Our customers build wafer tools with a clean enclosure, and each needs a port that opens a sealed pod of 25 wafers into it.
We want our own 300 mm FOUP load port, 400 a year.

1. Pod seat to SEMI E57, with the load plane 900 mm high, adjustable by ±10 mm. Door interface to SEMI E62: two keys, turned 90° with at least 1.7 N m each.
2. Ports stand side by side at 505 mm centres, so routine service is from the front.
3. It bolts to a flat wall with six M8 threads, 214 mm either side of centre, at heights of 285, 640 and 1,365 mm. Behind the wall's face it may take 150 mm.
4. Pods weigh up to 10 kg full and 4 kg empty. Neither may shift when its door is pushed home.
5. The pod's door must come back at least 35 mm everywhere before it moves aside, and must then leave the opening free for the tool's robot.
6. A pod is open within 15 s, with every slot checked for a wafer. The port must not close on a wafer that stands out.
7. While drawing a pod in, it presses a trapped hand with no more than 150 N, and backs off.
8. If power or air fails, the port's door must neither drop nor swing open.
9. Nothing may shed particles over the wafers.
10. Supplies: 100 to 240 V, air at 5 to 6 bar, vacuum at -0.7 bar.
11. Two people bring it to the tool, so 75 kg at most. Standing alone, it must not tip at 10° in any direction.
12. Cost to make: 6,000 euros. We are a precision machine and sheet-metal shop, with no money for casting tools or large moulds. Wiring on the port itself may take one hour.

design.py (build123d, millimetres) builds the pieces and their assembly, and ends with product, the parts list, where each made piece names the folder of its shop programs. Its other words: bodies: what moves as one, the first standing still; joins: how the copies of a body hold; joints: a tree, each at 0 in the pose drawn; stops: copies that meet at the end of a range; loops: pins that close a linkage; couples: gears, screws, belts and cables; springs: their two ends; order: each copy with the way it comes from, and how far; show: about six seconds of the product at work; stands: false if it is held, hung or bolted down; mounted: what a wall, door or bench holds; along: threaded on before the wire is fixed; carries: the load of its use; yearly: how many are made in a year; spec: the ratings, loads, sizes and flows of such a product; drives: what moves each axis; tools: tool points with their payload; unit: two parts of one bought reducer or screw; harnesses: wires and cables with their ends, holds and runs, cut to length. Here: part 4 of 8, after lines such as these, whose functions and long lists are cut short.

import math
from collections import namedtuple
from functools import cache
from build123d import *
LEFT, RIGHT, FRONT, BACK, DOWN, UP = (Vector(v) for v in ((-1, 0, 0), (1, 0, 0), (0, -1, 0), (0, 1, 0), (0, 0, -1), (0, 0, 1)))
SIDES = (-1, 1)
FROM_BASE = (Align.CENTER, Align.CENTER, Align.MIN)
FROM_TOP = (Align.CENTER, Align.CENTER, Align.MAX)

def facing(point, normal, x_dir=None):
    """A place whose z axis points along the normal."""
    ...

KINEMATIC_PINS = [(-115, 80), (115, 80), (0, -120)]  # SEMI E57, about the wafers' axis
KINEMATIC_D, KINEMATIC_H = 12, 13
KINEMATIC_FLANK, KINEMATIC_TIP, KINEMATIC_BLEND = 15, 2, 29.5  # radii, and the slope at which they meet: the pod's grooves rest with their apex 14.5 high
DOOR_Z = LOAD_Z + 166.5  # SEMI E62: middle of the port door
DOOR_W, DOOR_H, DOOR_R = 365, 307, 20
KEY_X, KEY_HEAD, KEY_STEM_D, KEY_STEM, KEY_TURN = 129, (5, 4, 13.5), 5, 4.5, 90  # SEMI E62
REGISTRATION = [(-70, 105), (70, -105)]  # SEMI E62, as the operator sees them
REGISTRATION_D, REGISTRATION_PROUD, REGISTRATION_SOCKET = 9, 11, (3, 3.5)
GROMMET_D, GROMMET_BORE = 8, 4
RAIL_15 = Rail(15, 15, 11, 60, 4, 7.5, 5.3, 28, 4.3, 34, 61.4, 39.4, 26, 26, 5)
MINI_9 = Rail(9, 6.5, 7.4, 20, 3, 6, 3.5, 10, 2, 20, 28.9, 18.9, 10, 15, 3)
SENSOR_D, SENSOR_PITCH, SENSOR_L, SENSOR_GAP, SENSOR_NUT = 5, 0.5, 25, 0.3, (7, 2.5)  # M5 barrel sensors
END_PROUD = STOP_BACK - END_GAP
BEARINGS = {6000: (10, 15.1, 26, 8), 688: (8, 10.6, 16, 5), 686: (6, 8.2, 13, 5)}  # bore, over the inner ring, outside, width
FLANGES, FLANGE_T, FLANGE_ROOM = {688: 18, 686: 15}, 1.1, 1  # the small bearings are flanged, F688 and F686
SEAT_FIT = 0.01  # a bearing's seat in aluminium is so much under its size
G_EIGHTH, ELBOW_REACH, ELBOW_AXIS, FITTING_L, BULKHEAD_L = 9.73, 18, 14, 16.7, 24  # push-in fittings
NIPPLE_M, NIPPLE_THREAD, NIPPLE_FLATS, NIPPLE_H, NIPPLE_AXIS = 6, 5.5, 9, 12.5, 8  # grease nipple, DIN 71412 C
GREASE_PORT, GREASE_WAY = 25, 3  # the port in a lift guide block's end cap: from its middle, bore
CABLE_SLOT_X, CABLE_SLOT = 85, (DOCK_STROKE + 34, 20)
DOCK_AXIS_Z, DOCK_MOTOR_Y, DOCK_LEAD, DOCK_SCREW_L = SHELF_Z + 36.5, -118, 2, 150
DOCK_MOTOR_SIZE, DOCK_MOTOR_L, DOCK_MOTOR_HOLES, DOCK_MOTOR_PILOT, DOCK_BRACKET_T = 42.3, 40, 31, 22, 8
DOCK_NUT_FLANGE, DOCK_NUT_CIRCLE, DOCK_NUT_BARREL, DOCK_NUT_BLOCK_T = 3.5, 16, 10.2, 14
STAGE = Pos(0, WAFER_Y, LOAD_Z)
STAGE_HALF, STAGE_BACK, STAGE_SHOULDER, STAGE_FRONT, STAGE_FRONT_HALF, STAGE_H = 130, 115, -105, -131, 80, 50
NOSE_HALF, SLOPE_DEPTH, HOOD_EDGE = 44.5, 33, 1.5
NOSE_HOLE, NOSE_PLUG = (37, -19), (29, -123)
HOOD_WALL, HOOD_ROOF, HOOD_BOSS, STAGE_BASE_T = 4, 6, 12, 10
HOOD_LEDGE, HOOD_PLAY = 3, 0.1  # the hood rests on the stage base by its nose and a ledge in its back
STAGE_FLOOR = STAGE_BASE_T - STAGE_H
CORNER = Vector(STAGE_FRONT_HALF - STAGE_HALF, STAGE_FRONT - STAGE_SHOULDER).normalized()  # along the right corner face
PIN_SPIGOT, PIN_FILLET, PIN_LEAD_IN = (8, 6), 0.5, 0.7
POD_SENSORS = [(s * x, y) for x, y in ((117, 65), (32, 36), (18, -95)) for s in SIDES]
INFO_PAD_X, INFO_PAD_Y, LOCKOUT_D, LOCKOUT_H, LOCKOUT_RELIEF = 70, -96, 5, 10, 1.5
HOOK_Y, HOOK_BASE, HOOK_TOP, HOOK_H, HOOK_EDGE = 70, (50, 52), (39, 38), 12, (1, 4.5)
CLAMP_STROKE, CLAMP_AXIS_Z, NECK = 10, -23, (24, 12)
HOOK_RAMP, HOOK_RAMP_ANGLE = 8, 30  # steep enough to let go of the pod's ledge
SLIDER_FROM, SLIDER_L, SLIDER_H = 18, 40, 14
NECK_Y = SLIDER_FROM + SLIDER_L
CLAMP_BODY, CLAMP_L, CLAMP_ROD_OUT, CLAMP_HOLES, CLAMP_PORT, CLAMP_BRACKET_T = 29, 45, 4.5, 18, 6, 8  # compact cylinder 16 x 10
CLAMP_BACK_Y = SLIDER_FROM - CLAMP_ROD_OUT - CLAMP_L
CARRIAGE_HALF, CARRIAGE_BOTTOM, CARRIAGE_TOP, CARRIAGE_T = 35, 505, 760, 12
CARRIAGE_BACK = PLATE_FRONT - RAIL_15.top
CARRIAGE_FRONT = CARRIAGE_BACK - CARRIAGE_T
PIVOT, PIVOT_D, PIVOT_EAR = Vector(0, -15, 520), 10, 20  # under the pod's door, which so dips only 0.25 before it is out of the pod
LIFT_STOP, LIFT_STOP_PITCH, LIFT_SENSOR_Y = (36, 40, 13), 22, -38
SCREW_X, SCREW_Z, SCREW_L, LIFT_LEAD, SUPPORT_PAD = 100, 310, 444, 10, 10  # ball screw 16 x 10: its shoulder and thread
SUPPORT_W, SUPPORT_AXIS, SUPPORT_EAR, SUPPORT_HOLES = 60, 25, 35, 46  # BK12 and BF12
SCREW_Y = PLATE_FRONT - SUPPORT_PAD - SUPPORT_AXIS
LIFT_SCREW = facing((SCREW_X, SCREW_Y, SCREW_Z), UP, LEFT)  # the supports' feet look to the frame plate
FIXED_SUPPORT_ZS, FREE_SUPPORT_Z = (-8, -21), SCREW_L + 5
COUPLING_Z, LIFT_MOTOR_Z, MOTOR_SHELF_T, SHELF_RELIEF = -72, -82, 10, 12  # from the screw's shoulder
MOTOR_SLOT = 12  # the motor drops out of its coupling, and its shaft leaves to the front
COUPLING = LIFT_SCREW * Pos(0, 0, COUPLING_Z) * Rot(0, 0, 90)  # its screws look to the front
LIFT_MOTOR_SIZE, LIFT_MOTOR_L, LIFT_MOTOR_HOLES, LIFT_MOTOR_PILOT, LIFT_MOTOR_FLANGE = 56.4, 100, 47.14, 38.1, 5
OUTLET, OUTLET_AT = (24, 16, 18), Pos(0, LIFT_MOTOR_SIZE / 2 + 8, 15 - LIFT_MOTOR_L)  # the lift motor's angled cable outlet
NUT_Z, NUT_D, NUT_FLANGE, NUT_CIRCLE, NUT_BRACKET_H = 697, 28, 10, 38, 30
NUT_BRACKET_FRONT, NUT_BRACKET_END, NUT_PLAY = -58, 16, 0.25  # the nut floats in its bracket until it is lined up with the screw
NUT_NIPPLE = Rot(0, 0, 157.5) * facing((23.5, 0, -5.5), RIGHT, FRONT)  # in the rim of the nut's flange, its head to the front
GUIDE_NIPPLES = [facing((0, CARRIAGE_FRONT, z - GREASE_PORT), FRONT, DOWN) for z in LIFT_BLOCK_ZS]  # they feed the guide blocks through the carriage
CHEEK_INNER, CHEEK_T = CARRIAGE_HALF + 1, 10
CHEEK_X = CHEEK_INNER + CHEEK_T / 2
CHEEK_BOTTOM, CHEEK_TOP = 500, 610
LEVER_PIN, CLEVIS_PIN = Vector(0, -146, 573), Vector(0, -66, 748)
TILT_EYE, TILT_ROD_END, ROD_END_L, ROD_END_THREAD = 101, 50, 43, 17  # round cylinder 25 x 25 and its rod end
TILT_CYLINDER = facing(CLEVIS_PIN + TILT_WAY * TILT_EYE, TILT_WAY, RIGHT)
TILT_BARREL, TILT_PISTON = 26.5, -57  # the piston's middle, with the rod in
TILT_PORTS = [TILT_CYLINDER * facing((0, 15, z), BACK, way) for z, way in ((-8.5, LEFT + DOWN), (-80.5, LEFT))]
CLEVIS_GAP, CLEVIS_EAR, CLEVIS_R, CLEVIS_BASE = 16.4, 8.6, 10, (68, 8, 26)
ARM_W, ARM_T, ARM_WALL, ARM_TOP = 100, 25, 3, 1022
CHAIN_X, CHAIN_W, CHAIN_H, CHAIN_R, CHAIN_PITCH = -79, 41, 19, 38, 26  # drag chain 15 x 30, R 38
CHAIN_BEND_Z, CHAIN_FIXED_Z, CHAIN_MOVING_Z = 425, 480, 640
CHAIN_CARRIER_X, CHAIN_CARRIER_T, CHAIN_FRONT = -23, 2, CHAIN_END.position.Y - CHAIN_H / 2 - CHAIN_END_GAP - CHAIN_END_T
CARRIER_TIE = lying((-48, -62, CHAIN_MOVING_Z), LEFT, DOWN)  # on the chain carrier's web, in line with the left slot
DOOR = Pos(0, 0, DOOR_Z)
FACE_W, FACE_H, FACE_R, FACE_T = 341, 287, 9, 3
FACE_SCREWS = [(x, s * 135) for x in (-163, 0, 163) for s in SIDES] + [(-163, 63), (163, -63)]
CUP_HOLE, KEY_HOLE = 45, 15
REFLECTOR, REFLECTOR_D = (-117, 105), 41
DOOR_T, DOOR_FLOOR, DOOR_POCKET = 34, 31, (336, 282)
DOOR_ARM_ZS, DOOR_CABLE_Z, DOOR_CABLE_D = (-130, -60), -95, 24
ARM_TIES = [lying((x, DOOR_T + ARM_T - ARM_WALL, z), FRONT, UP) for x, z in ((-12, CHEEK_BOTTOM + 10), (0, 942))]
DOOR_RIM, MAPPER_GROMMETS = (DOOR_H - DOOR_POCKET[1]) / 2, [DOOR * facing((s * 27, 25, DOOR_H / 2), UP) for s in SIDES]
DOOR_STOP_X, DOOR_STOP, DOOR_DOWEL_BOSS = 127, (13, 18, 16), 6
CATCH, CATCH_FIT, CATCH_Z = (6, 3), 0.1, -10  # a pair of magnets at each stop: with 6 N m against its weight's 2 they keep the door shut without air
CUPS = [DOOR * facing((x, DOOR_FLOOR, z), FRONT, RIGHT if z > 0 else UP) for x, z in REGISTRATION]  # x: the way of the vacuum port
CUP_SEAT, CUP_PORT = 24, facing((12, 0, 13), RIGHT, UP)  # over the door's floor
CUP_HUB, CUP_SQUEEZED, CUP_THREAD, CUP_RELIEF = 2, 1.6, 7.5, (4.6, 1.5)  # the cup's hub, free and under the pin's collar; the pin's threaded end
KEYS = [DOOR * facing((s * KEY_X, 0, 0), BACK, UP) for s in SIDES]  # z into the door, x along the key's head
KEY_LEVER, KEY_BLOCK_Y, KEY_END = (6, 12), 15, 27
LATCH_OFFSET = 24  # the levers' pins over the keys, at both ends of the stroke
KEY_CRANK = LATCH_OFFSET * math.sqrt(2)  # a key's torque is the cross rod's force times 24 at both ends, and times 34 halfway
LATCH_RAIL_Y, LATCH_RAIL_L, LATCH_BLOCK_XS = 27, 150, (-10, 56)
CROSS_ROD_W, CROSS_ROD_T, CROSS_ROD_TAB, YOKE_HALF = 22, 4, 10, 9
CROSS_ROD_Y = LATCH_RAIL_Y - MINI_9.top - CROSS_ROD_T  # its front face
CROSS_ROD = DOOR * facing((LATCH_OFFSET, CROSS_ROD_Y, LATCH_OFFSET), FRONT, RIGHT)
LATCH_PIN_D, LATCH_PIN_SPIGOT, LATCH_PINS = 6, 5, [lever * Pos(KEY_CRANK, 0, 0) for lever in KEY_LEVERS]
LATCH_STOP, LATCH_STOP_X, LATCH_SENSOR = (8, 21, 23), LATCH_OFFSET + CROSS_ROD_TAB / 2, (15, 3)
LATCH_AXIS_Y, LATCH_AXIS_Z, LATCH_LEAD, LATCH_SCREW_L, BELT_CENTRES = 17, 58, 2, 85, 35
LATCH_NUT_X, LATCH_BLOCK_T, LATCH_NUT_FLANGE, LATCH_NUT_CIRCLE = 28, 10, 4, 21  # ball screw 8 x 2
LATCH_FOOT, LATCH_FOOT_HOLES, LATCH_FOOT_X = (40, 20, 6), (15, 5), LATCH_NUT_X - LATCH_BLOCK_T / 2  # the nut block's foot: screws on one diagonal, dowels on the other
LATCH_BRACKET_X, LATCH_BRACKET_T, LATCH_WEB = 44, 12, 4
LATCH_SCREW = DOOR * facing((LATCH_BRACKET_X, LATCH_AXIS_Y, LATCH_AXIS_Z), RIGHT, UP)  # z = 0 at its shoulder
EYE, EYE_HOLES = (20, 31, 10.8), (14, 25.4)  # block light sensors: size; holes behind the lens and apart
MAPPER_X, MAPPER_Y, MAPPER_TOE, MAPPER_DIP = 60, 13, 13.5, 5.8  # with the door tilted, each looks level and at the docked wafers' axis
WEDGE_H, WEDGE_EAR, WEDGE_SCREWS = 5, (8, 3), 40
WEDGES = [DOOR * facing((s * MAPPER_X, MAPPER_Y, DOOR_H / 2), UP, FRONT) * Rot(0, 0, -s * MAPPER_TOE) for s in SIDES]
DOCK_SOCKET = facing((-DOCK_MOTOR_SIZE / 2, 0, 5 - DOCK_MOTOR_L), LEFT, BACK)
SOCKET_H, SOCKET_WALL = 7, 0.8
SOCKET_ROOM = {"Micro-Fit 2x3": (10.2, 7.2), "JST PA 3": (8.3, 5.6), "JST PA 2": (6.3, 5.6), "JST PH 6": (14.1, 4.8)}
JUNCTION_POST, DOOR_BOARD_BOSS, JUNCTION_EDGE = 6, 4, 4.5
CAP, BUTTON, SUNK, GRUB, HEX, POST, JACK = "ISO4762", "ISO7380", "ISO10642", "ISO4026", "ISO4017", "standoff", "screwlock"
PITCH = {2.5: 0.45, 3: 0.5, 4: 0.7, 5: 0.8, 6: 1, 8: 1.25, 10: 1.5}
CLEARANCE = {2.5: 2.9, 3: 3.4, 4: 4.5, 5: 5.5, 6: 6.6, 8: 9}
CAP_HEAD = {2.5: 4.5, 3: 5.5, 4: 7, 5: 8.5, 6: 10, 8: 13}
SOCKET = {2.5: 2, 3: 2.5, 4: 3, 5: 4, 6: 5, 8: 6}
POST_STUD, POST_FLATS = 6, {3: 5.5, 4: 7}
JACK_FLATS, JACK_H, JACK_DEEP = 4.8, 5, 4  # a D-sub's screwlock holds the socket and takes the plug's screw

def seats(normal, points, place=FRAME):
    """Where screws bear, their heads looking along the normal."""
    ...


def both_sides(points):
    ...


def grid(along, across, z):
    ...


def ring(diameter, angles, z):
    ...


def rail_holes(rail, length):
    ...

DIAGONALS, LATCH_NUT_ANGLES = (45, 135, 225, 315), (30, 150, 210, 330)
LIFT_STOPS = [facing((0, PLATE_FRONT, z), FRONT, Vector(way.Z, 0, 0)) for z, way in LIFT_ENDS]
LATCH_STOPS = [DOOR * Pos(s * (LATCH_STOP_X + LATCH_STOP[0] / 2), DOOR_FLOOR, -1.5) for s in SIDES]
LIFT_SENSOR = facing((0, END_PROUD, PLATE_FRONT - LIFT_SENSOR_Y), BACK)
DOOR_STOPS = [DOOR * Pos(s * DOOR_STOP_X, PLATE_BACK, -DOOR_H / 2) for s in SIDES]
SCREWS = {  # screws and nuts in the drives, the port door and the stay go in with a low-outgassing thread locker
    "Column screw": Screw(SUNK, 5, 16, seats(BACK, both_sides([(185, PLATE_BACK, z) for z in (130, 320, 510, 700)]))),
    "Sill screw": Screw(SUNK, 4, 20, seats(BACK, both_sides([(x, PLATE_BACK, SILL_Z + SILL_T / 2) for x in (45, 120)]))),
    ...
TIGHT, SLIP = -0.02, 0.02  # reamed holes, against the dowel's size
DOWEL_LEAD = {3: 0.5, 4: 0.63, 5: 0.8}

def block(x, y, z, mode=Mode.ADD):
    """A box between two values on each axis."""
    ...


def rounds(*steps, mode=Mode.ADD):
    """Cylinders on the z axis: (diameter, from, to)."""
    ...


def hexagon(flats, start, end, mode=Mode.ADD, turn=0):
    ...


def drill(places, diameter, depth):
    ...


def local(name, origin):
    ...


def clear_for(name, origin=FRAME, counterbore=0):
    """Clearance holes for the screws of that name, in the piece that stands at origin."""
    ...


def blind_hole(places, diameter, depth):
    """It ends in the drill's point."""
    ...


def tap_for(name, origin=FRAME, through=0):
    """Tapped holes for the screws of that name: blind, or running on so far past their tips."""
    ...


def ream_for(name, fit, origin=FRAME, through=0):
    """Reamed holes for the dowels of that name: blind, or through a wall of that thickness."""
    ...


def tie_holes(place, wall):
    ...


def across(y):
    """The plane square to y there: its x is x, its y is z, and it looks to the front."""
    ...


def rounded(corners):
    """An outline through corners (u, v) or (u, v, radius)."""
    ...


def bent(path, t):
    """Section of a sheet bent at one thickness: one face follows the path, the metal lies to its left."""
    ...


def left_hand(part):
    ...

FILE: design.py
# ================================================================ stage
def stage_outline(inset, radius):
    corner = Vector(STAGE_HALF, STAGE_SHOULDER) + Vector(CORNER.Y, -CORNER.X) * inset  # a point of the inset corner face
    x, y = STAGE_HALF - inset, STAGE_FRONT + inset
    half = [(x, STAGE_BACK - inset, radius), (x, corner.Y + (x - corner.X) * CORNER.Y / CORNER.X, radius), (corner.X + (y - corner.Y) * CORNER.X / CORNER.Y, y, radius)]
    return rounded(half + [(-u, v, r) for u, v, r in half[::-1]])


def make_stage_hood():
    x, back, bay = STAGE_HALF - HOOD_WALL, STAGE_BACK - HOOD_WALL - HOOD_LEDGE, STAGE_SHOULDER + HOOD_WALL
    with BuildPart() as hood:
        with BuildSketch():
            add(stage_outline(0, 4))
        extrude(amount=-STAGE_H)
        fillet(hood.faces().sort_by(Axis.Z)[-1].edges(), HOOD_EDGE)
        for s in SIDES:  # the slopes beside the nose
            with BuildSketch(Plane.YZ.offset(s * NOSE_HALF)):
                Polygon((STAGE_SHOULDER, 0), (STAGE_FRONT, 0), (STAGE_FRONT, -SLOPE_DEPTH), align=None)
            extrude(amount=s * STAGE_HALF, mode=Mode.SUBTRACT)
        with BuildSketch(Plane.XY.offset(-STAGE_H)):  # seat of the stage base
            add(stage_outline(HOOD_WALL, 6))
        extrude(amount=STAGE_BASE_T, mode=Mode.SUBTRACT)
        with BuildSketch(Plane.XY.offset(STAGE_FLOOR)):
            add(rounded([(x, back, 8), (-x, back, 8), (-x, bay, 8), (x, bay, 8)]))
        extrude(amount=-HOOD_BOSS - STAGE_FLOOR, mode=Mode.SUBTRACT)
        with BuildSketch(Plane.XY.offset(-HOOD_BOSS)):  # the roof stays thick under the pins
            add(rounded([(x - 24, back, 8), (24 - x, back, 8), (24 - x, bay + 14, 8), (x - 24, bay + 14, 8)]))
        extrude(amount=HOOD_BOSS - HOOD_ROOF, mode=Mode.SUBTRACT)
        with BuildSketch():  # the hook's slot
            with Locations((0, NECK_Y + (NECK[1] + CLAMP_STROKE) / 2)):
                RectangleRounded(NECK[0] + 3, NECK[1] + CLAMP_STROKE + 3, 3)
        extrude(amount=-HOOD_ROOF, mode=Mode.SUBTRACT)
        with Locations(*KINEMATIC_PINS):
            CounterSinkHole(PIN_SPIGOT[0] / 2, PIN_SPIGOT[0] / 2 + PIN_LEAD_IN, PIN_SPIGOT[1], 90)
        drill([Pos(*spot) for spot in (*POD_SENSORS, (INFO_PAD_X, INFO_PAD_Y))], SENSOR_D, HOOD_BOSS)
        drill([facing((NOSE_HOLE[0], STAGE_FRONT, NOSE_HOLE[1]), FRONT)], 6, bay - STAGE_FRONT)
        drill([place * Pos(0, 0, STAGE_BACK - NECK_Y - NECK[1]) for place in local("Hook screw", STAGE)], 8, STAGE_BACK - back)  # for the hook's screws
        clear_for("Pin screw", STAGE, counterbore=-HOOD_BOSS - STAGE_FLOOR)
        clear_for("Hood screw", STAGE)
        tap_for("Info pad plug", STAGE, through=3)
        tap_for("Nose plug", STAGE)
        with Locations(*local("Info pad plug", STAGE), *local("Nose plug", STAGE)):
            Cone(0, 5.6, 5.6, align=FROM_TOP, mode=Mode.SUBTRACT)
    return hood.part


def make_stage_base():
    with BuildPart() as base:
        with BuildSketch(Plane.XY.offset(-STAGE_H)):
            add(stage_outline(HOOD_WALL + HOOD_PLAY, 6))
            for s, front in zip(SIDES, (5, -35)):  # the stage board stands before the left window
                with Locations((s * CABLE_SLOT_X, front)):
                    RectangleRounded(48, 95 - front, 8, align=(Align.CENTER, Align.MIN), mode=Mode.SUBTRACT)
            with Locations((0, -97)):
                RectangleRounded(100, 30, 8, mode=Mode.SUBTRACT)
        extrude(amount=STAGE_BASE_T)
        clear_for("Stage screw", STAGE, counterbore=6)
        clear_for("Clamp bracket screw", STAGE, counterbore=5)
        tap_for("Hood screw", STAGE)
        tap_for("Clamp rail screw", STAGE, through=4)
        for name in ("Stage board standoff", "Stage mount screw"):
            tap_for(name, STAGE, through=5)
        ream_for("Stage dowel", SLIP, STAGE, through=STAGE_BASE_T)
    return base.part


def make_kinematic_pin():
    """SEMI E57: its crowned flank bears at 45 degrees in a groove of the pod."""
    r, (spigot, deep) = KINEMATIC_D / 2, PIN_SPIGOT
    tip, spoke = Vector(0, KINEMATIC_H - KINEMATIC_TIP), Vector(0, 1).rotate(Axis.Z, -KINEMATIC_BLEND)
    blend, centre = tip + spoke * KINEMATIC_TIP, tip - spoke * (KINEMATIC_FLANK - KINEMATIC_TIP)
    shoulder = centre.Y + math.sqrt(KINEMATIC_FLANK**2 - (r - centre.X) ** 2)
    with BuildPart() as pin:
        with BuildSketch(Plane.XZ) as section:
            with BuildLine():
                Polyline((0, KINEMATIC_H), (0, -deep), (spigot / 2 - 0.5, -deep), (spigot / 2 - 0.01, 0.5 - deep), (spigot / 2 - 0.01, 0), (r, 0), (r, shoulder))
                RadiusArc((r, shoulder), blend, -KINEMATIC_FLANK)
                RadiusArc(blend, (0, KINEMATIC_H), -KINEMATIC_TIP)
            make_face()
            fillet(section.vertices().sort_by_distance((r, shoulder, 0))[0], KINEMATIC_TIP)
            fillet(section.vertices().sort_by_distance((spigot / 2, 0, 0))[0], PIN_FILLET)
        revolve(axis=Axis.Z)
        tap_for("Pin screw", STAGE * Pos(*KINEMATIC_PINS[0]))
    return pin.part


def make_lockout_pin():
    """Stands in an info pad and keeps pods of the other process area off the port."""
    with BuildPart() as pin:
        rounds((LOCKOUT_D + 1, 0, LOCKOUT_H))
        fillet(pin.edges().group_by(Axis.Z)[-1], 1.5)
        rounds((LOCKOUT_D, -8, -LOCKOUT_RELIEF), (LOCKOUT_D - 1.2, -LOCKOUT_RELIEF, 0))
        chamfer(pin.edges().group_by(Axis.Z)[0], 0.5)
        drill([facing((LOCKOUT_D, 0, LOCKOUT_H / 2), RIGHT)], 2, 2 * LOCKOUT_D)  # a pin through it tightens it
    return pin.part


def make_clamp_hook():
    """Its head slides over the ledge in the pod's base."""
    (low, high), back = HOOK_EDGE, HOOK_BASE[1] / 2
    with BuildPart() as hook:
        with BuildSketch(Plane.XY.offset(high)):
            RectangleRounded(*HOOK_BASE, 2)
        with BuildSketch(Plane.XY.offset(HOOK_H)):
            RectangleRounded(*HOOK_TOP, 2)
        loft(ruled=True)
        with BuildSketch(Plane.XY.offset(low)):
            RectangleRounded(*HOOK_BASE, 2)
        extrude(amount=high - low)
        with BuildSketch(Plane.YZ):  # the undercut that takes the ledge
            Polygon((back - HOOK_RAMP, low), (back, low), (back, low + HOOK_RAMP * math.tan(math.radians(HOOK_RAMP_ANGLE))), align=None)
        extrude(amount=HOOK_BASE[0], both=True, mode=Mode.SUBTRACT)
        block((-NECK[0] / 2, NECK[0] / 2), (NECK_Y - HOOK_Y, NECK_Y + NECK[1] - HOOK_Y), (CLAMP_AXIS_Z - 6, low))
        clear_for("Hook screw", STAGE * Pos(0, HOOK_Y, 0))
    return hook.part


def make_clamp_slider():
    place = STAGE * Pos(0, SLIDER_FROM, STAGE_FLOOR + MINI_9.top)
    with BuildPart() as slider:
        Box(NECK[0], SLIDER_L, SLIDER_H, align=(Align.CENTER, Align.MIN, Align.MIN))
        clear_for("Slider screw", place, counterbore=5)
        clear_for("Clamp rod screw", place, counterbore=SLIDER_L)
        tap_for("Hook screw", place)
    return slider.part


def make_clamp_bracket():
    place = STAGE * Pos(0, CLAMP_BACK_Y, STAGE_FLOOR)
    with BuildPart() as bracket:
        block((-23, 23), (-CLAMP_BRACKET_T, 0), (0, CLAMP_AXIS_Z - STAGE_FLOOR + CLAMP_BODY / 2))
        clear_for("Clamp cylinder screw", place)
        tap_for("Clamp bracket screw", place)
    return bracket.part


# ================================================================ lift and tilt
def make_lift_carriage():
    place = Pos(PIVOT)
    front, back, bottom = CARRIAGE_FRONT - PIVOT.Y, CARRIAGE_BACK - PIVOT.Y, CARRIAGE_BOTTOM - PIVOT.Z
    with BuildPart() as carriage:
        with BuildSketch(Plane.YZ):
            add(rounded([(front, bottom), (10, bottom), (10, -bottom), (back, -bottom), (back, CARRIAGE_TOP - PIVOT.Z), (front, CARRIAGE_TOP - PIVOT.Z)]))
            Circle((PIVOT_D + TIGHT) / 2, mode=Mode.SUBTRACT)
        extrude(amount=CARRIAGE_HALF, both=True)
        block((PIVOT_EAR - CARRIAGE_HALF, CARRIAGE_HALF - PIVOT_EAR), (back, 10), (bottom, -bottom), Mode.SUBTRACT)  # the rail passes between the ears
        clear_for("Carriage screw", place, counterbore=5)
        for name in ("Nut bracket screw", "Clevis screw", "Chain carrier screw"):
            tap_for(name, place, through=6)
        tap_for("Tilt board standoff", place)
        ream_for("Nut bracket dowel", TIGHT, place, through=CARRIAGE_T)
        drill([place.inverse() * nipple for nipple in GUIDE_NIPPLES], NIPPLE_M, CARRIAGE_T)
    return carriage.part


def make_pivot_shaft():
    """Pressed into an ear of the carriage, flush with its inner face."""
    with BuildPart() as shaft:
        rounds((PIVOT_D + 0.01, CARRIAGE_HALF - PIVOT_EAR - CHEEK_INNER, BEARINGS[6000][3]))
        chamfer(shaft.edges().filter_by(GeomType.CIRCLE), 0.5)
    return shaft.part


def make_cheek_right():
    """A bell crank: the cylinder works its nose, and its tail passes through the frame plate to the door arm."""
    place, nose = Pos(CHEEK_INNER, PIVOT.Y, PIVOT.Z), LEVER_PIN - PIVOT
    back, bottom, top = DOOR_T - PIVOT.Y, CHEEK_BOTTOM - PIVOT.Z, CHEEK_TOP - PIVOT.Z
    with BuildPart() as cheek:
        with BuildSketch(Plane.YZ):
            add(rounded([(back, bottom), (back, top), (-16, top, 40), (nose.Y - 12, nose.Z + 13, 11), (nose.Y - 12, nose.Z - 12, 11), (-84, nose.Z - 12, 20), (-32, bottom, 18)]))
            add(rounded([(14, 30, 8), (14, top - 22, 8), (-64, top - 32, 8), (-42, 30, 8)]), mode=Mode.SUBTRACT)
            Circle(11, mode=Mode.SUBTRACT)
        extrude(amount=CHEEK_T)
        drill([facing((0, 0, 0), LEFT)], 26 - SEAT_FIT, 8)  # seat of bearing 6000
        clear_for("Cross pin screw", place)
        tap_for("Arm screw", place)
        ream_for("Right arm dowel", TIGHT, place)
        clips = [seat.position for seat in local("Cheek clip screw", place)]  # the left cheek uses them
        drill([facing((CHEEK_T, clip.Y, clip.Z), RIGHT) for clip in clips], SCREWS["Cheek clip screw"].m, CHEEK_T)
    return cheek.part


def make_cheek_left():
    return left_hand(make_cheek_right())


def make_cross_pin():
    with BuildPart() as pin:
        Cylinder(PIVOT_D / 2 - 0.01, 2 * CHEEK_INNER)
        tap_for("Cross pin screw", facing(LEVER_PIN, RIGHT))
    return pin.part


def make_cross_pin_sleeve():
    with BuildPart() as sleeve:
        rounds((13, 7, CHEEK_INNER))
        rounds((PIVOT_D, 7, CHEEK_INNER), mode=Mode.SUBTRACT)
    return sleeve.part


def make_cylinder_clevis():
    place, (wide, thick, high) = Pos(CLEVIS_PIN), CLEVIS_BASE
    back = CARRIAGE_FRONT - CLEVIS_PIN.Y
    with BuildPart() as clevis:
        block((-wide / 2, wide / 2), (back - thick, back), (-high / 2 - 1, high / 2 - 1))
        with BuildSketch(Plane.YZ):
            Circle(CLEVIS_R)
            Rectangle(back - thick, 2 * CLEVIS_R, align=(Align.MIN, Align.CENTER))
        extrude(amount=CLEVIS_GAP / 2 + CLEVIS_EAR, both=True)
        block((-CLEVIS_GAP / 2, CLEVIS_GAP / 2), (-CLEVIS_R, back - thick), (-CLEVIS_R, CLEVIS_R), Mode.SUBTRACT)
        drill([facing((0, 0, 0), LEFT)], 8, wide)  # the shoulder screw: reamed on the right, tapped on the left
        drill([facing((0, 0, 0), RIGHT)], 6, wide)
        clear_for("Clevis screw", place)
    return clevis.part


def make_lift_nut_bracket():
    place = Pos(SCREW_X, SCREW_Y, NUT_Z)
    left, front, seat = NUT_BRACKET_END - SCREW_X, NUT_BRACKET_FRONT - SCREW_Y, CARRIAGE_FRONT - SCREW_Y
    with BuildPart() as bracket:
        with BuildSketch():
            add(rounded([(left, front), (24, front, 5), (24, -front, 5), (-26, -front, 5), (-50, seat, 10), (left, seat)]))
            Circle(NUT_D / 2 + NUT_PLAY, mode=Mode.SUBTRACT)
        extrude(amount=NUT_BRACKET_H)
        tap_for("Lift nut screw", place)
        clear_for("Nut bracket screw", place)
        ream_for("Nut bracket dowel", SLIP, place, through=seat - front)
    return bracket.part


def make_screw_base():
    """Holds the fixed support and the motor in line."""
    x, foot, shelf = SUPPORT_W / 2, -SUPPORT_AXIS, LIFT_MOTOR_Z + MOTOR_SHELF_T
    with BuildPart() as base:
        block((-x, x), (foot - SUPPORT_PAD, foot), (LIFT_MOTOR_Z, 0))
        block((-x, x), (foot, x), (LIFT_MOTOR_Z, shelf))
        block((-x, x), (foot - 2, foot), (shelf, shelf + SHELF_RELIEF), Mode.SUBTRACT)  # the tap runs out here
        rounds((LIFT_MOTOR_PILOT + 0.1, LIFT_MOTOR_Z, shelf), mode=Mode.SUBTRACT)
        block((-MOTOR_SLOT / 2, MOTOR_SLOT / 2), (0, x), (LIFT_MOTOR_Z, shelf), Mode.SUBTRACT)
        clear_for("Support screw", LIFT_SCREW)
        clear_for("Screw base screw", LIFT_SCREW)
        tap_for("Lift motor screw", LIFT_SCREW, through=1)
        ream_for("Screw base dowel", SLIP, LIFT_SCREW, through=SUPPORT_PAD)
    return base.part


def make_support_pad():
    with BuildPart() as pad:
        block((-SUPPORT_W / 2, SUPPORT_W / 2), (-SUPPORT_AXIS - SUPPORT_PAD, -SUPPORT_AXIS), (-10, 10))
        clear_for("Support screw", LIFT_SCREW * Pos(0, 0, FREE_SUPPORT_Z))
    return pad.part


def make_lift_stop():
    wide, high, thick = LIFT_STOP
    with BuildPart() as stop:
        Box(wide, thick, high, align=(Align.CENTER, Align.MAX, Align.MIN))
        drill([LIFT_SENSOR], SENSOR_D, END_PROUD + thick)
        clear_for("Lift stop screw", LIFT_STOPS[0], counterbore=high)
    return stop.part


def make_chain_carrier():
    place, reach = Pos(CHAIN_CARRIER_X, CARRIAGE_FRONT, CHAIN_MOVING_Z), CHAIN_FRONT - CARRIAGE_FRONT
    web = CARRIER_TIE.position.X - CHAIN_CARRIER_X
    with BuildPart() as carrier:
        with BuildSketch():
            add(bent([(8, 0), (web, 0), (web, reach), (CHAIN_X - CHAIN_W / 2 - CHAIN_CARRIER_X, reach)], CHAIN_CARRIER_T))
        extrude(amount=15, both=True)
        clear_for("Chain end screw", place)
        clear_for("Chain carrier screw", place)
        tie_holes(place.inverse() * CARRIER_TIE, CHAIN_CARRIER_T)
    return carrier.part


def make_door_arm():
    """A box tube; the door's cable and vacuum hose run inside it."""
    place = Pos(0, DOOR_T, CHEEK_BOTTOM)
    with BuildPart() as arm:
        with BuildSketch():
            with Locations((0, ARM_T / 2)):
                Rectangle(ARM_W, ARM_T)
                Rectangle(ARM_W - 2 * ARM_WALL, ARM_T - 2 * ARM_WALL, mode=Mode.SUBTRACT)
        extrude(amount=ARM_TOP - CHEEK_BOTTOM)
        clear_for("Arm screw", place, counterbore=ARM_T)
        clear_for("Door screw", place, counterbore=ARM_T)
        for name in ("Left arm dowel", "Right arm dowel", "Door dowel"):
            ream_for(name, SLIP, place, through=ARM_WALL)
        drill([facing((0, 0, DOOR_Z + DOOR_CABLE_Z - CHEEK_BOTTOM), FRONT)], DOOR_CABLE_D + 4, ARM_WALL)  # clears the door's cable bush
        for tie in ARM_TIES:
            tie_holes(place.inverse() * tie, ARM_WALL)
    return arm.part


# ================================================================ port door
def make_door_body():
    with BuildPart() as body:
        with BuildSketch(across(DOOR_T)):
            RectangleRounded(DOOR_W, DOOR_H, DOOR_R)
        extrude(amount=DOOR_T)
        with BuildSketch(across(FACE_T)):
            RectangleRounded(FACE_W + 1, FACE_H + 1, FACE_R + 0.5)
        extrude(amount=FACE_T, mode=Mode.SUBTRACT)
        with BuildSketch(across(DOOR_FLOOR)) as pocket:
            Rectangle(*DOOR_POCKET)
            for x, z in FACE_SCREWS:  # a boss for each of the face's screws
                with Locations((x + math.copysign(15, x) * bool(x), z + math.copysign(15, z) * (abs(z) > 100))):
                    RectangleRounded(42 if x else 12, 42 if abs(z) > 100 else 12, 5, mode=Mode.SUBTRACT)
            with Locations(*[(s * CHEEK_X, DOOR_ARM_ZS[0] - 15) for s in SIDES]):  # and for the arm's lower screws
                RectangleRounded(12, 42, 5, mode=Mode.SUBTRACT)
            inside = [v for v in pocket.vertices() if abs(v.X) > DOOR_POCKET[0] / 2 - 0.01 or abs(v.Y) > DOOR_POCKET[1] / 2 - 0.01]
            fillet(inside, 4.5)
        extrude(amount=DOOR_FLOOR - FACE_T, mode=Mode.SUBTRACT)
        with BuildSketch(across(DOOR_FLOOR)):  # bosses for the arm's upper screws
            with Locations(*[(s * CHEEK_X, DOOR_ARM_ZS[1]) for s in SIDES]):
                Circle(6)
        extrude(amount=17)
        with BuildSketch(across(DOOR_FLOOR)):  # for its dowels
            with Locations(*[(s * CHEEK_X, DOOR_CABLE_Z) for s in SIDES]):
                Circle(6)
        extrude(amount=DOOR_DOWEL_BOSS)
        with BuildSketch(across(DOOR_FLOOR)):  # and for the door board
            with Locations(*[(seat.position.X, seat.position.Z) for seat in local("Door board screw", DOOR)]):
                Circle(3.5)
        extrude(amount=DOOR_BOARD_BOSS)
        with BuildSketch(across(DOOR_FLOOR)):  # pad for the latch rail
            with Locations((0, LATCH_OFFSET)):
                Rectangle(LATCH_RAIL_L, MINI_9.width + 3)
        extrude(amount=DOOR_FLOOR - LATCH_RAIL_Y)
        drill([facing((0, DOOR_T, DOOR_CABLE_Z), BACK)], DOOR_CABLE_D, DOOR_T - DOOR_FLOOR)
        drill([DOOR.inverse() * place for place in MAPPER_GROMMETS], GROMMET_D, DOOR_RIM)
        for name in ("Key block screw", "Holder screw", "Latch bracket screw", "Latch stop screw"):
            clear_for(name, DOOR)
        for name in ("Face screw", "Door screw", "Door stop screw", "Wedge screw"):
            tap_for(name, DOOR)
        for name in ("Latch rail screw", "Door board screw"):
            tap_for(name, DOOR, through=3)
        ream_for("Key block dowel", SLIP, DOOR, through=DOOR_T - DOOR_FLOOR)
        ream_for("Door dowel", TIGHT, DOOR, through=DOOR_T - DOOR_FLOOR + DOOR_DOWEL_BOSS)
    return body.part


def make_door_face():
    with BuildPart() as face:
        with BuildSketch(across(FACE_T)):
            RectangleRounded(FACE_W, FACE_H, FACE_R)
            with Locations(*REGISTRATION):
                Circle(CUP_HOLE / 2, mode=Mode.SUBTRACT)
            with Locations(*[(s * KEY_X, 0) for s in SIDES]):
                Circle(KEY_HOLE / 2, mode=Mode.SUBTRACT)
        extrude(amount=FACE_T)
        drill([facing((REFLECTOR[0], 0, REFLECTOR[1]), FRONT)], REFLECTOR_D + 0.4, 1)
        clear_for("Face screw", DOOR)
    return face.part


def make_door_stop():
    """Meets the back of the frame plate when the door is flush."""
    with BuildPart() as stop:
        Box(*DOOR_STOP, align=(Align.CENTER, Align.MIN, Align.MAX))
        clear_for("Door stop screw", DOOR_STOPS[0], counterbore=DOOR_STOP[2])
        drill([facing((0, 0, CATCH_Z), FRONT)], CATCH[0] + CATCH_FIT, CATCH[1] + CATCH_FIT)
    return stop.part


def make_mapper_wedge():
    (deep, wide, _), (ear, thick) = EYE, WEDGE_EAR
    half = WEDGE_SCREWS / 2 + ear / 2
    with BuildPart() as wedge:
        block((-deep, 0), (-half, half), (0, thick))
        with BuildSketch(Plane.XZ):
            Polygon((0, 0), (0, WEDGE_H), (-deep, WEDGE_H + deep * math.tan(math.radians(MAPPER_DIP))), (-deep, 0), align=None)
        extrude(amount=half - ear, both=True)
        clear_for("Wedge screw", WEDGES[0])
        tap_for("Mapper screw", WEDGES[0], through=3)
    return wedge.part


def make_cup_holder():  # stands on the door's floor; vacuum comes in at its side
    top = DOOR_FLOOR - FACE_T
    with BuildPart() as holder:
        rounds((26, 0, top - 7), (CUP_HOLE + 4, top - 7, top))
        rounds((CUP_HOLE, CUP_SEAT, top), mode=Mode.SUBTRACT)
        drill([Pos(0, 0, CUP_SEAT)], 6, CUP_THREAD + 1.5)
        drill([Pos(0, 0, CUP_SEAT)], 6 - PITCH[6], CUP_SEAT - CUP_PORT.position.Z + 2.5)
        drill([CUP_PORT * Pos(0, 0, 1)], 13, 1)
        drill([CUP_PORT], 5, 5.5)
        drill([CUP_PORT], 5 - PITCH[5], CUP_PORT.position.X)
        tap_for("Holder screw", CUPS[0])
    return holder.part


def make_suction_cup():
    """Its lip stands proud of the door's face, and folds into the recess under vacuum. Its hub is stretched over the pin."""
    lip, r, bore = DOOR_FLOOR - CUP_SEAT + 1.5, CUP_HOLE / 2 - 1, REGISTRATION_D / 2 - 0.15
    with BuildPart() as cup:
        with BuildSketch(Plane.XZ):
            Polygon((bore, 0), (10, 0), (r, lip - 0.6), (r - 0.4, lip), (9, CUP_HUB), (bore, CUP_HUB), align=None)
        revolve(axis=Axis.Z)
    return cup.part


def make_registration_pin():
    """SEMI E62. Its shoulder seats on the holder, its collar squeezes the cup's hub, and its bore leads the vacuum in."""
    tip, (neck, relief) = DOOR_FLOOR - CUP_SEAT + REGISTRATION_PROUD, CUP_RELIEF
    with BuildPart() as pin:
        rounds((REGISTRATION_D, 0, tip))
        fillet(pin.edges().group_by(Axis.Z)[-1], 3)
        rounds((13, CUP_SQUEEZED, 3.5), (neck, -relief, 0), (6, -CUP_THREAD, -relief))
        chamfer(pin.edges().group_by(Axis.Z)[0], 0.6)
        rounds((2, -CUP_THREAD, 6.5), mode=Mode.SUBTRACT)
        drill([facing((REGISTRATION_D / 2, 0, 5.2), RIGHT)], 2, REGISTRATION_D)
        flats, deep = REGISTRATION_SOCKET  # a key takes it out from the front
        hexagon(flats, tip - deep, tip, Mode.SUBTRACT)
        blind_hole([Pos(0, 0, tip)], flats, deep + 1)
    return pin.part


def make_latch_key():
    """SEMI E62. z runs into the door."""
    narrow, thick, long = KEY_HEAD
    with BuildPart() as key:
        with BuildSketch(Plane.XY.offset(-KEY_STEM)):
            SlotOverall(long, narrow)
        extrude(amount=-thick)
        chamfer(key.faces().sort_by(Axis.Z)[0].edges(), 0.8)
        rounds((KEY_STEM_D, -KEY_STEM, 0.5), (KEY_HOLE - 1, 0.5, KEY_LEVER[0]), (10, KEY_LEVER[0], KEY_BLOCK_Y), (8, KEY_BLOCK_Y, KEY_END - 0.2))  # its screw clamps the inner rings and their spacer
        drill([Rot(0, 0, KEY_TURN / 2) * facing((0, 8, sum(KEY_LEVER) / 2), BACK)], 3, 16)
        tap_for("Key screw", KEYS[0])
    return key.part


def make_key_lever():  # its pin runs in a yoke of the cross rod
    with BuildPart() as lever:
        with BuildSketch() as outline:
            Circle(9)
            with Locations((KEY_CRANK / 2, 0)):
                SlotCenterToCenter(KEY_CRANK, 14)
            fillet(outline.vertices().filter_by_position(Axis.X, 1, 9), 6)
            with Locations((KEY_CRANK, 0)):
                Circle(LATCH_PIN_SPIGOT / 2, mode=Mode.SUBTRACT)
            Circle(5.01, mode=Mode.SUBTRACT)
        extrude(amount=KEY_LEVER[1] - KEY_LEVER[0])
        drill([facing((0, 10, (KEY_LEVER[1] - KEY_LEVER[0]) / 2), BACK)], 3, 20)
    return lever.part


def bearing_bore(bearing, ends, through):
    """One seat for two flanged bearings whose outer faces lie at the ends, and a recess for each flange."""
    (first, last), recess = ends, FLANGES[bearing] + FLANGE_ROOM
    rounds((BEARINGS[bearing][2] - SEAT_FIT, first, last), (recess, first, first + FLANGE_T), (recess, last - FLANGE_T, through), mode=Mode.SUBTRACT)


def make_key_block():  # one bore holds a key's two bearings by their flanges
    with BuildPart() as housing:
        block((-25, 12), (-15, 15), (KEY_BLOCK_Y, DOOR_FLOOR))
        bearing_bore(688, (KEY_BLOCK_Y, KEY_END), DOOR_FLOOR)
        tap_for("Key block screw", KEYS[0])
        ream_for("Key block dowel", TIGHT, KEYS[0])
    return housing.part

def make_cross_rod():  # its two yokes turn the keys together; its tab runs between the stops
    y, tab, rise = CROSS_ROD_W / 2, CROSS_ROD_TAB / 2, KEY_CRANK - LATCH_OFFSET
    half = [(tab, -LATCH_OFFSET - 3), (tab, -y, 2), (KEY_X + YOKE_HALF, -y, 4), (KEY_X + YOKE_HALF, rise + YOKE_HALF, 6), (KEY_X - YOKE_HALF, rise + YOKE_HALF, 4), (KEY_X - YOKE_HALF, y, 3)]
    with BuildPart() as rod:
        with BuildSketch():
            add(rounded(half + [(-u, *rest) for u, *rest in half[::-1]]))
            with Locations(*[(s * KEY_X, rise / 2) for s in SIDES]):
                SlotCenterToCenter(rise + 1, LATCH_PIN_D + 0.06, rotation=90, mode=Mode.SUBTRACT)
        extrude(amount=-CROSS_ROD_T)
        clear_for("Cross rod screw", CROSS_ROD)
        tap_for("Latch block screw", CROSS_ROD, through=1)
        ream_for("Latch block dowel", TIGHT, CROSS_ROD, through=CROSS_ROD_T)
    return rod.part


def make_cross_rod_pin():  # pressed into a key's lever as far as its shoulder
    spigot = KEY_LEVER[1] - KEY_LEVER[0]
    with BuildPart() as pin:
        rounds((LATCH_PIN_SPIGOT + 0.04, 0, spigot), (LATCH_PIN_D, spigot, CROSS_ROD_Y + CROSS_ROD_T + 0.5 - KEY_LEVER[0]))
        chamfer([pin.edges().group_by(Axis.Z)[end][0] for end in (0, -1)], 0.3)
    return pin.part


def make_latch_nut_block():  # its long foot is dowelled to the cross rod
    place, (long, high, thick) = DOOR * Pos(LATCH_NUT_X, LATCH_AXIS_Y, LATCH_AXIS_Z), LATCH_FOOT
    seat, foot, middle = CROSS_ROD_Y - LATCH_AXIS_Y, LATCH_OFFSET - LATCH_AXIS_Z, LATCH_FOOT_X - LATCH_NUT_X
    half = [(long / 2, foot - high / 2), (long / 2, foot + high / 2), (LATCH_BLOCK_T / 2, foot + high / 2, 5.5), (LATCH_BLOCK_T / 2, 14)]
    with BuildPart() as holder:
        with BuildSketch(across(10)):
            add(rounded([(middle + u, *rest) for u, *rest in half] + [(middle - u, *rest) for u, *rest in half[::-1]]))
        extrude(amount=10 - seat + thick)
        block((middle - long, middle + long), (seat, 10), (foot - high, foot + 16), Mode.SUBTRACT)
        drill([facing((0, 0, 0), RIGHT)], 14.1, LATCH_BLOCK_T)
        clear_for("Latch block screw", place)
        ream_for("Latch block dowel", SLIP, place, through=thick)
        tap_for("Latch nut screw", place, through=5)
    return holder.part


def make_latch_bracket():  # holds the latch screw's two bearings and the motor
    floor = LATCH_AXIS_Y - DOOR_FLOOR
    with BuildPart() as bracket:
        block((-18, 20), (floor, 12), (0, LATCH_BRACKET_T))
        block((20, BELT_CENTRES + 13), (floor, 12), (LATCH_BRACKET_T - LATCH_WEB, LATCH_BRACKET_T))
        bearing_bore(686, (0, LATCH_BRACKET_T), LATCH_BRACKET_T)
        drill([Pos(BELT_CENTRES, 0, LATCH_BRACKET_T)], 12.1, LATCH_WEB)
        clear_for("Latch motor screw", LATCH_SCREW)
        tap_for("Latch bracket screw", LATCH_SCREW)
    return bracket.part


def make_latch_stop():
    origin = LATCH_STOPS[1]
    with BuildPart() as stop:
        Box(*LATCH_STOP, align=(Align.CENTER, Align.MAX, Align.CENTER))
        drill([origin.inverse() * DOOR * facing((LATCH_STOP_X, *LATCH_SENSOR), LEFT)], SENSOR_D, LATCH_STOP[0])
        tap_for("Latch stop screw", origin)
    return stop.part


# ================================================================ bought parts, to their catalogue sizes
@cache
def make_screw(kind, m, length):
    """It bears on z = 0 and points to -z. A standoff stands on z = 0."""
    with BuildPart() as screw:
        if kind == POST:
            hexagon(POST_FLATS[m], 0, length, turn=30)
            rounds((m, -POST_STUD, 0))
            drill([Pos(0, 0, length)], m, min(length - 2, 10))
        elif kind == HEX:
            rounds((m, -length, 0))
            chamfer(screw.edges().sort_by(Axis.Z)[0], 0.1 * m)
            hexagon(CAP_HEAD[m], 0, 0.66 * m)
        elif kind == JACK:
            hexagon(JACK_FLATS, 0, JACK_H, turn=30)
            rounds((m, -length, 0))
            drill([Pos(0, 0, JACK_H)], m, JACK_DEEP)
        else:
            head, high = {CAP: (CAP_HEAD[m], m), BUTTON: (1.9 * m, 0.55 * m), SUNK: (2.24 * m, 0), GRUB: (m, 0)}[kind]
            crown = {CAP: [(head / 2, 0), (head / 2, 0.9 * high), (0.45 * head, high)], BUTTON: [(head / 2, 0), (head / 2, 0.15 * high), (0.38 * head, 0.65 * high), (0.21 * head, high)]}
            neck = [(m / 2, (m - head) / 2), (head / 2, 0)] if kind == SUNK else [(m / 2, 0)]
            with BuildSketch(Plane.XZ):
                Polygon((0, -length), (0.4 * m, -length), (m / 2, 0.1 * m - length), *neck, *crown.get(kind, []), (0, high), align=None)
            revolve(axis=Axis.Z)
            hexagon(SOCKET[m] if kind == CAP else 0.6 * m, high - 0.4 * m, high, Mode.SUBTRACT)
    return screw.part


@cache
def make_nut(m, flats, high):
    with BuildPart() as nut:
        hexagon(flats, 0, high)
        Hole(m / 2)
    return nut.part


@cache
def make_ring(bore, outside, high):
    """A shim, one ring of a ball bearing or, with no bore, a disc."""
    with BuildPart() as piece:
        rounds((outside, 0, high))
        if bore:
            Hole(bore / 2)
    return piece.part


@cache
def make_dowel(d, length):
    """ISO 8734. The end that goes in first lies on z = 0."""
    lead = DOWEL_LEAD[d]
    with BuildPart() as pin:
        rounds((d, lead, length))
        fillet(pin.edges().sort_by(Axis.Z)[-1], 0.08 * d)
        Cone(d / 2 - lead * math.tan(math.radians(15)), d / 2, lead, align=FROM_BASE)
    return pin.part


def make_grease_nipple():
    """It seats on z = 0, and its head points to +x."""
    foot = NIPPLE_FLATS / 2
    with BuildPart() as nipple:
        rounds((NIPPLE_M, -NIPPLE_THREAD, 0))
        hexagon(NIPPLE_FLATS, 0, NIPPLE_H, turn=30)
        with BuildSketch(Plane.XY.offset(NIPPLE_AXIS)):
            Polygon((0, 0), *[(foot + x, r) for x, r in ((7.5, 0), (7.5, 1.6), (4.9, 3.25), (3.8, 3.25), (2.8, 2.45), (1.4, 2.45), (0, 3))], (0, 3), align=None)
        revolve(axis=Axis((0, 0, NIPPLE_AXIS), RIGHT))
        rounds((2.5, -NIPPLE_THREAD, NIPPLE_AXIS), mode=Mode.SUBTRACT)
    return nipple.part


def make_spring_pin():
    with BuildPart() as pin:
        rounds((3, -16, 0))
        chamfer(pin.edges().filter_by(GeomType.CIRCLE), 0.6, 0.3)
        Hole(0.9)
        block((-0.18, 0.18), (-2, 0), (-16, 0), Mode.SUBTRACT)
    return pin.part


def make_inner_ring(bearing):
    bore, race, _, wide = BEARINGS[bearing]
    return make_ring(bore, race, wide)


def make_outer_ring(bearing):
    _, race, outside, wide = BEARINGS[bearing]
    with BuildPart() as piece:
        rounds((outside, 0, wide))
        if bearing in FLANGES:
            rounds((FLANGES[bearing], 0, FLANGE_T))
        Hole(race / 2 + 0.3)
    return piece.part


def rail_section(rail, play=0):
    side, waist, low, high = rail.width / 2 + play, rail.waist / 2 + play, 0.5 * rail.height + play, 0.75 * rail.height - play
    half = [(side, 0), (side, low), (waist, low), (waist, high), (side, high), (side, rail.height + play)]
    return Plane.YZ * rounded(half + [(-y, z) for y, z in half[::-1]])


@cache
def make_guide_rail(rail, length):
    with BuildPart() as guide:
        extrude(rail_section(rail), amount=length / 2, both=True)
        holes = [Pos(x, 0, rail.height) for x, _, _ in rail_holes(rail, length)]
        drill(holes, CLEARANCE[rail.screw], rail.height)
        drill(holes, rail.head, rail.sink)
    return guide.part


@cache
def make_guide_block(rail):
    with BuildPart() as slide:
        block((-rail.steel_l / 2, rail.steel_l / 2), (-rail.block_w / 2, rail.block_w / 2), (rail.gap, rail.top))
        block((-rail.block_l / 2, rail.block_l / 2), (0.3 - rail.block_w / 2, rail.block_w / 2 - 0.3), (rail.gap, rail.top - 0.5))  # end caps with wipers
        extrude(rail_section(rail, 0.03), amount=rail.block_l, both=True, mode=Mode.SUBTRACT)
        drill([Pos(point) for point in grid(rail.along, rail.across, rail.top)], rail.screw, rail.deep)
    return slide.part


def make_lift_guide_block():
    """Its lower end cap has a grease port, whose seal meets the carriage."""
    with BuildPart() as slide:
        add(make_guide_block(RAIL_15))
        with Locations((-GREASE_PORT, 0, RAIL_15.top)):
            Cylinder(4.5, 1, align=FROM_TOP)
            Cylinder(GREASE_WAY / 2, RAIL_15.top, align=FROM_TOP, mode=Mode.SUBTRACT)
    return slide.part


def stepper_section(size):
    x, corner = size / 2, 0.1 * size
    quarter = [(x, x - corner), (x - corner, x)]
    half = quarter + [(-u, v) for u, v in quarter[::-1]]
    return rounded(half + [(u, -v) for u, v in half[::-1]])


def shroud(foot, plug):
    """The socket of a bought unit."""
    with BuildSketch(Plane(foot)) as walls:
        Rectangle(*(size + 2 * SOCKET_WALL for size in SOCKET_ROOM[plug]))
        Rectangle(*SOCKET_ROOM[plug], mode=Mode.SUBTRACT)
    extrude(walls.sketch, amount=SOCKET_H)


def make_dock_motor():
    with BuildPart() as motor:
        extrude(stepper_section(DOCK_MOTOR_SIZE), amount=-DOCK_MOTOR_L)
        rounds((DOCK_MOTOR_PILOT, 0, 2))
        shroud(DOCK_SOCKET, "JST PH 6")
        rounds((8.06, -30, 2), mode=Mode.SUBTRACT)
        drill([Pos(point) for point in grid(DOCK_MOTOR_HOLES, DOCK_MOTOR_HOLES, 0)], 3, 4.5)
    return motor.part


def make_dock_lead_screw():
    with BuildPart() as screw:
        rounds((8, -29.9, DOCK_SCREW_L))
    return screw.part


def make_dock_nut():
    """Its flange seats on z = 0."""
    with BuildPart() as nut:
        rounds((22, -DOCK_NUT_FLANGE, 0), (DOCK_NUT_BARREL, 0, 15 - DOCK_NUT_FLANGE))
        Hole(4.03)
        drill([Pos(point) for point in ring(DOCK_NUT_CIRCLE, DIAGONALS, 0)], 3.5, DOCK_NUT_FLANGE)
    return nut.part


def make_lift_motor():
    with BuildPart() as motor:
        extrude(stepper_section(LIFT_MOTOR_SIZE), amount=-LIFT_MOTOR_L)
        with Locations(*grid(LIFT_MOTOR_SIZE, LIFT_MOTOR_SIZE, -LIFT_MOTOR_FLANGE)):  # the corners are relieved for the screws
            Box(19, 19, LIFT_MOTOR_L, align=FROM_TOP, mode=Mode.SUBTRACT)
        with BuildSketch():
            RectangleRounded(LIFT_MOTOR_SIZE, LIFT_MOTOR_SIZE, 4)
        extrude(amount=-LIFT_MOTOR_FLANGE)
        rounds((LIFT_MOTOR_PILOT, 0, 1.6))
        with Locations(OUTLET_AT):
            Box(*OUTLET)
        rounds((8.06, -40, 2), mode=Mode.SUBTRACT)
        drill([Pos(point) for point in grid(LIFT_MOTOR_HOLES, LIFT_MOTOR_HOLES, 0)], 5.1, LIFT_MOTOR_FLANGE)
    return motor.part


def make_lift_motor_shaft():
    with BuildPart() as shaft:
        rounds((8, -39.9, 21))
    return shaft.part


def make_coupling():
    with BuildPart() as coupling:
        rounds((25, 0, 11), (19, 11, 21), (25, 21, 32), *[(23, z, z + 1.2) for z in (12, 14.3, 16.6, 18.9)])
        rounds((8, 0, 11), (17, 11, 21), (10, 21, 32), mode=Mode.SUBTRACT)
        for hub in ((0, 8), (24, 32)):  # slits
            block((-0.5, 0.5), (0, 13), hub, Mode.SUBTRACT)
        clamps = local("Coupling screw", COUPLING)
        drill(clamps, 3, 15)
        drill(clamps, CLEARANCE[3], 3)
        drill([place * Pos(0, 0, 10) for place in clamps], 6, 10)
    return coupling.part


def make_lift_ball_screw():
    with BuildPart() as screw:
        rounds((10, -51, -36), (12, -36, 0), (16, 0, SCREW_L), (10, SCREW_L, SCREW_L + 11))
    return screw.part


def make_ball_nut(screw, barrel, length, flange_d, flats, thick, holes, hole):
    """Its flange seats on z = 0, and its barrel stands above."""
    with BuildPart() as nut:
        with BuildSketch():
            Circle(flange_d / 2)
            Rectangle(flange_d, flats, mode=Mode.INTERSECT)
        extrude(amount=-thick)
        rounds((barrel, 0, length - thick))
        Hole(screw / 2 + 0.03)
        drill([Pos(point) for point in holes], hole, thick)
    return nut.part


def make_lift_nut():
    with BuildPart() as nut:
        add(make_ball_nut(16, NUT_D, 57, 48, 40, NUT_FLANGE, ring(NUT_CIRCLE, (0, 180, *DIAGONALS), 0), 5.5))
        with Locations(NUT_NIPPLE):  # spot face
            Cylinder(6, 1, align=FROM_BASE, mode=Mode.SUBTRACT)
        drill([NUT_NIPPLE], NIPPLE_M, NIPPLE_THREAD + 2)
        drill([NUT_NIPPLE], GREASE_WAY, NUT_CIRCLE / 2)
    return nut.part


def make_latch_nut():
    return make_ball_nut(8, 14, 16, 27, 18, LATCH_NUT_FLANGE, ring(LATCH_NUT_CIRCLE, LATCH_NUT_ANGLES, 0), 3.4)


def make_support(start, end, hole_zs, bore):
    """The block of BK12 or BF12; its foot looks to -y."""
    with BuildPart() as support:
        block((-SUPPORT_W / 2, SUPPORT_W / 2), (-SUPPORT_AXIS, SUPPORT_EAR - SUPPORT_AXIS), (start, end))
        block((-17.5, 17.5), (0, 18), (start, end))
        Hole(bore / 2)
        drill(seats(BACK, both_sides([(SUPPORT_HOLES / 2, SUPPORT_EAR - SUPPORT_AXIS, z) for z in hole_zs])), CLEARANCE[6], SUPPORT_EAR)
    return support.part


def make_fixed_support():
    with BuildPart() as support:
        add(make_support(-27, -2, FIXED_SUPPORT_ZS, 19.9))
        block((-16.5, 16.5), (-16.5, 16.5), (-32, -27))  # cover
        rounds((19.9, -32, -27), mode=Mode.SUBTRACT)
    return support.part


def make_fixed_support_inner():
    """Inner rings, collars and lock nut."""
    with BuildPart() as inner:
        rounds((19.8, -34, 0))
        Hole(6)
    return inner.part


def make_free_support():
    return make_support(-10, 10, (0,), 26.06)


def make_free_support_bearing():
    with BuildPart() as bearing:
        Cylinder(13, 8)
        chamfer(bearing.edges().filter_by(GeomType.CIRCLE), 0.4)
        with Locations((0, 0, 4), (0, 0, -4)):  # shields
            Torus(9, 1.28, mode=Mode.SUBTRACT)
        Hole(5)
    return bearing.part


def make_tilt_cylinder():
    with BuildPart() as cylinder:
        rounds((22, 0, 22), (30, -17, 0), (27.5, -18, -17), (TILT_BARREL, -71, -18), (27.5, -72, -71), (30, -89, -72))
        with BuildSketch(Plane.YZ):
            with Locations((0, -TILT_EYE)):
                Circle(12)
                Rectangle(24, 12, align=(Align.CENTER, Align.MIN))
                Circle(4.02, mode=Mode.SUBTRACT)
        extrude(amount=8, both=True)
        rounds((25, -72, -17), (10.2, -17, 22), mode=Mode.SUBTRACT)
        drill([TILT_CYLINDER.inverse() * port for port in TILT_PORTS], G_EIGHTH, 5)
    return cylinder.part


def make_tilt_sensor():
    """It lies against the cylinder's barrel."""
    with BuildPart() as sensor:
        block((-20, -12), (-3, 3), (-11, 11))
        Hole(TILT_BARREL / 2)
    return sensor.part


def make_sensor_band():
    with BuildPart() as band:
        rounds((TILT_BARREL + 1, -4, 4))
        block((-20.5, -12), (-3.5, 3.5), (-4, 4))
        block((-20, -12), (-3, 3), (-4, 4), Mode.SUBTRACT)
        Hole(TILT_BARREL / 2)
    return band.part


def make_tilt_rod():
    with BuildPart() as rod:
        rounds((24.8, TILT_PISTON - 14.9, TILT_PISTON + 14.9), (10, TILT_PISTON + 14.9, TILT_ROD_END))
        for s in SIDES:  # spanner flats
            block((s * 4.5, s * 5), (-5, 5), (22.5, 28), Mode.SUBTRACT)
    return rod.part


def make_rod_end():
    with BuildPart() as eye:
        Cylinder(13, 10.5, rotation=(0, 90, 0))
        rounds((10.5, -22, -10), (15, -ROD_END_L, -18))
        hexagon(17, -ROD_END_L, 6.5 - ROD_END_L)
        Sphere(9.56, mode=Mode.SUBTRACT)
        rounds((10, -ROD_END_L, 20 - ROD_END_L), mode=Mode.SUBTRACT)
    return eye.part


def make_rod_end_ball():
    with BuildPart() as ball:
        Sphere(9.525)
        Box(20, 20, 14, mode=Mode.INTERSECT)
        Hole(PIVOT_D / 2)
    return ball.part


@cache
def make_shoulder_screw(d, length):
    """ISO 7379. Its shoulder seats on z = 0."""
    m, stud, head, high, socket = {6: (5, 9.5, 10, 4.5, 3), 8: (6, 11, 13, 5.5, 4)}[d]
    with BuildPart() as screw:
        rounds((m, -stud, 0), (d - 0.02, 0, length), (head, length, length + high))
        hexagon(socket, length + 0.4 * high, length + high, Mode.SUBTRACT)
    return screw.part
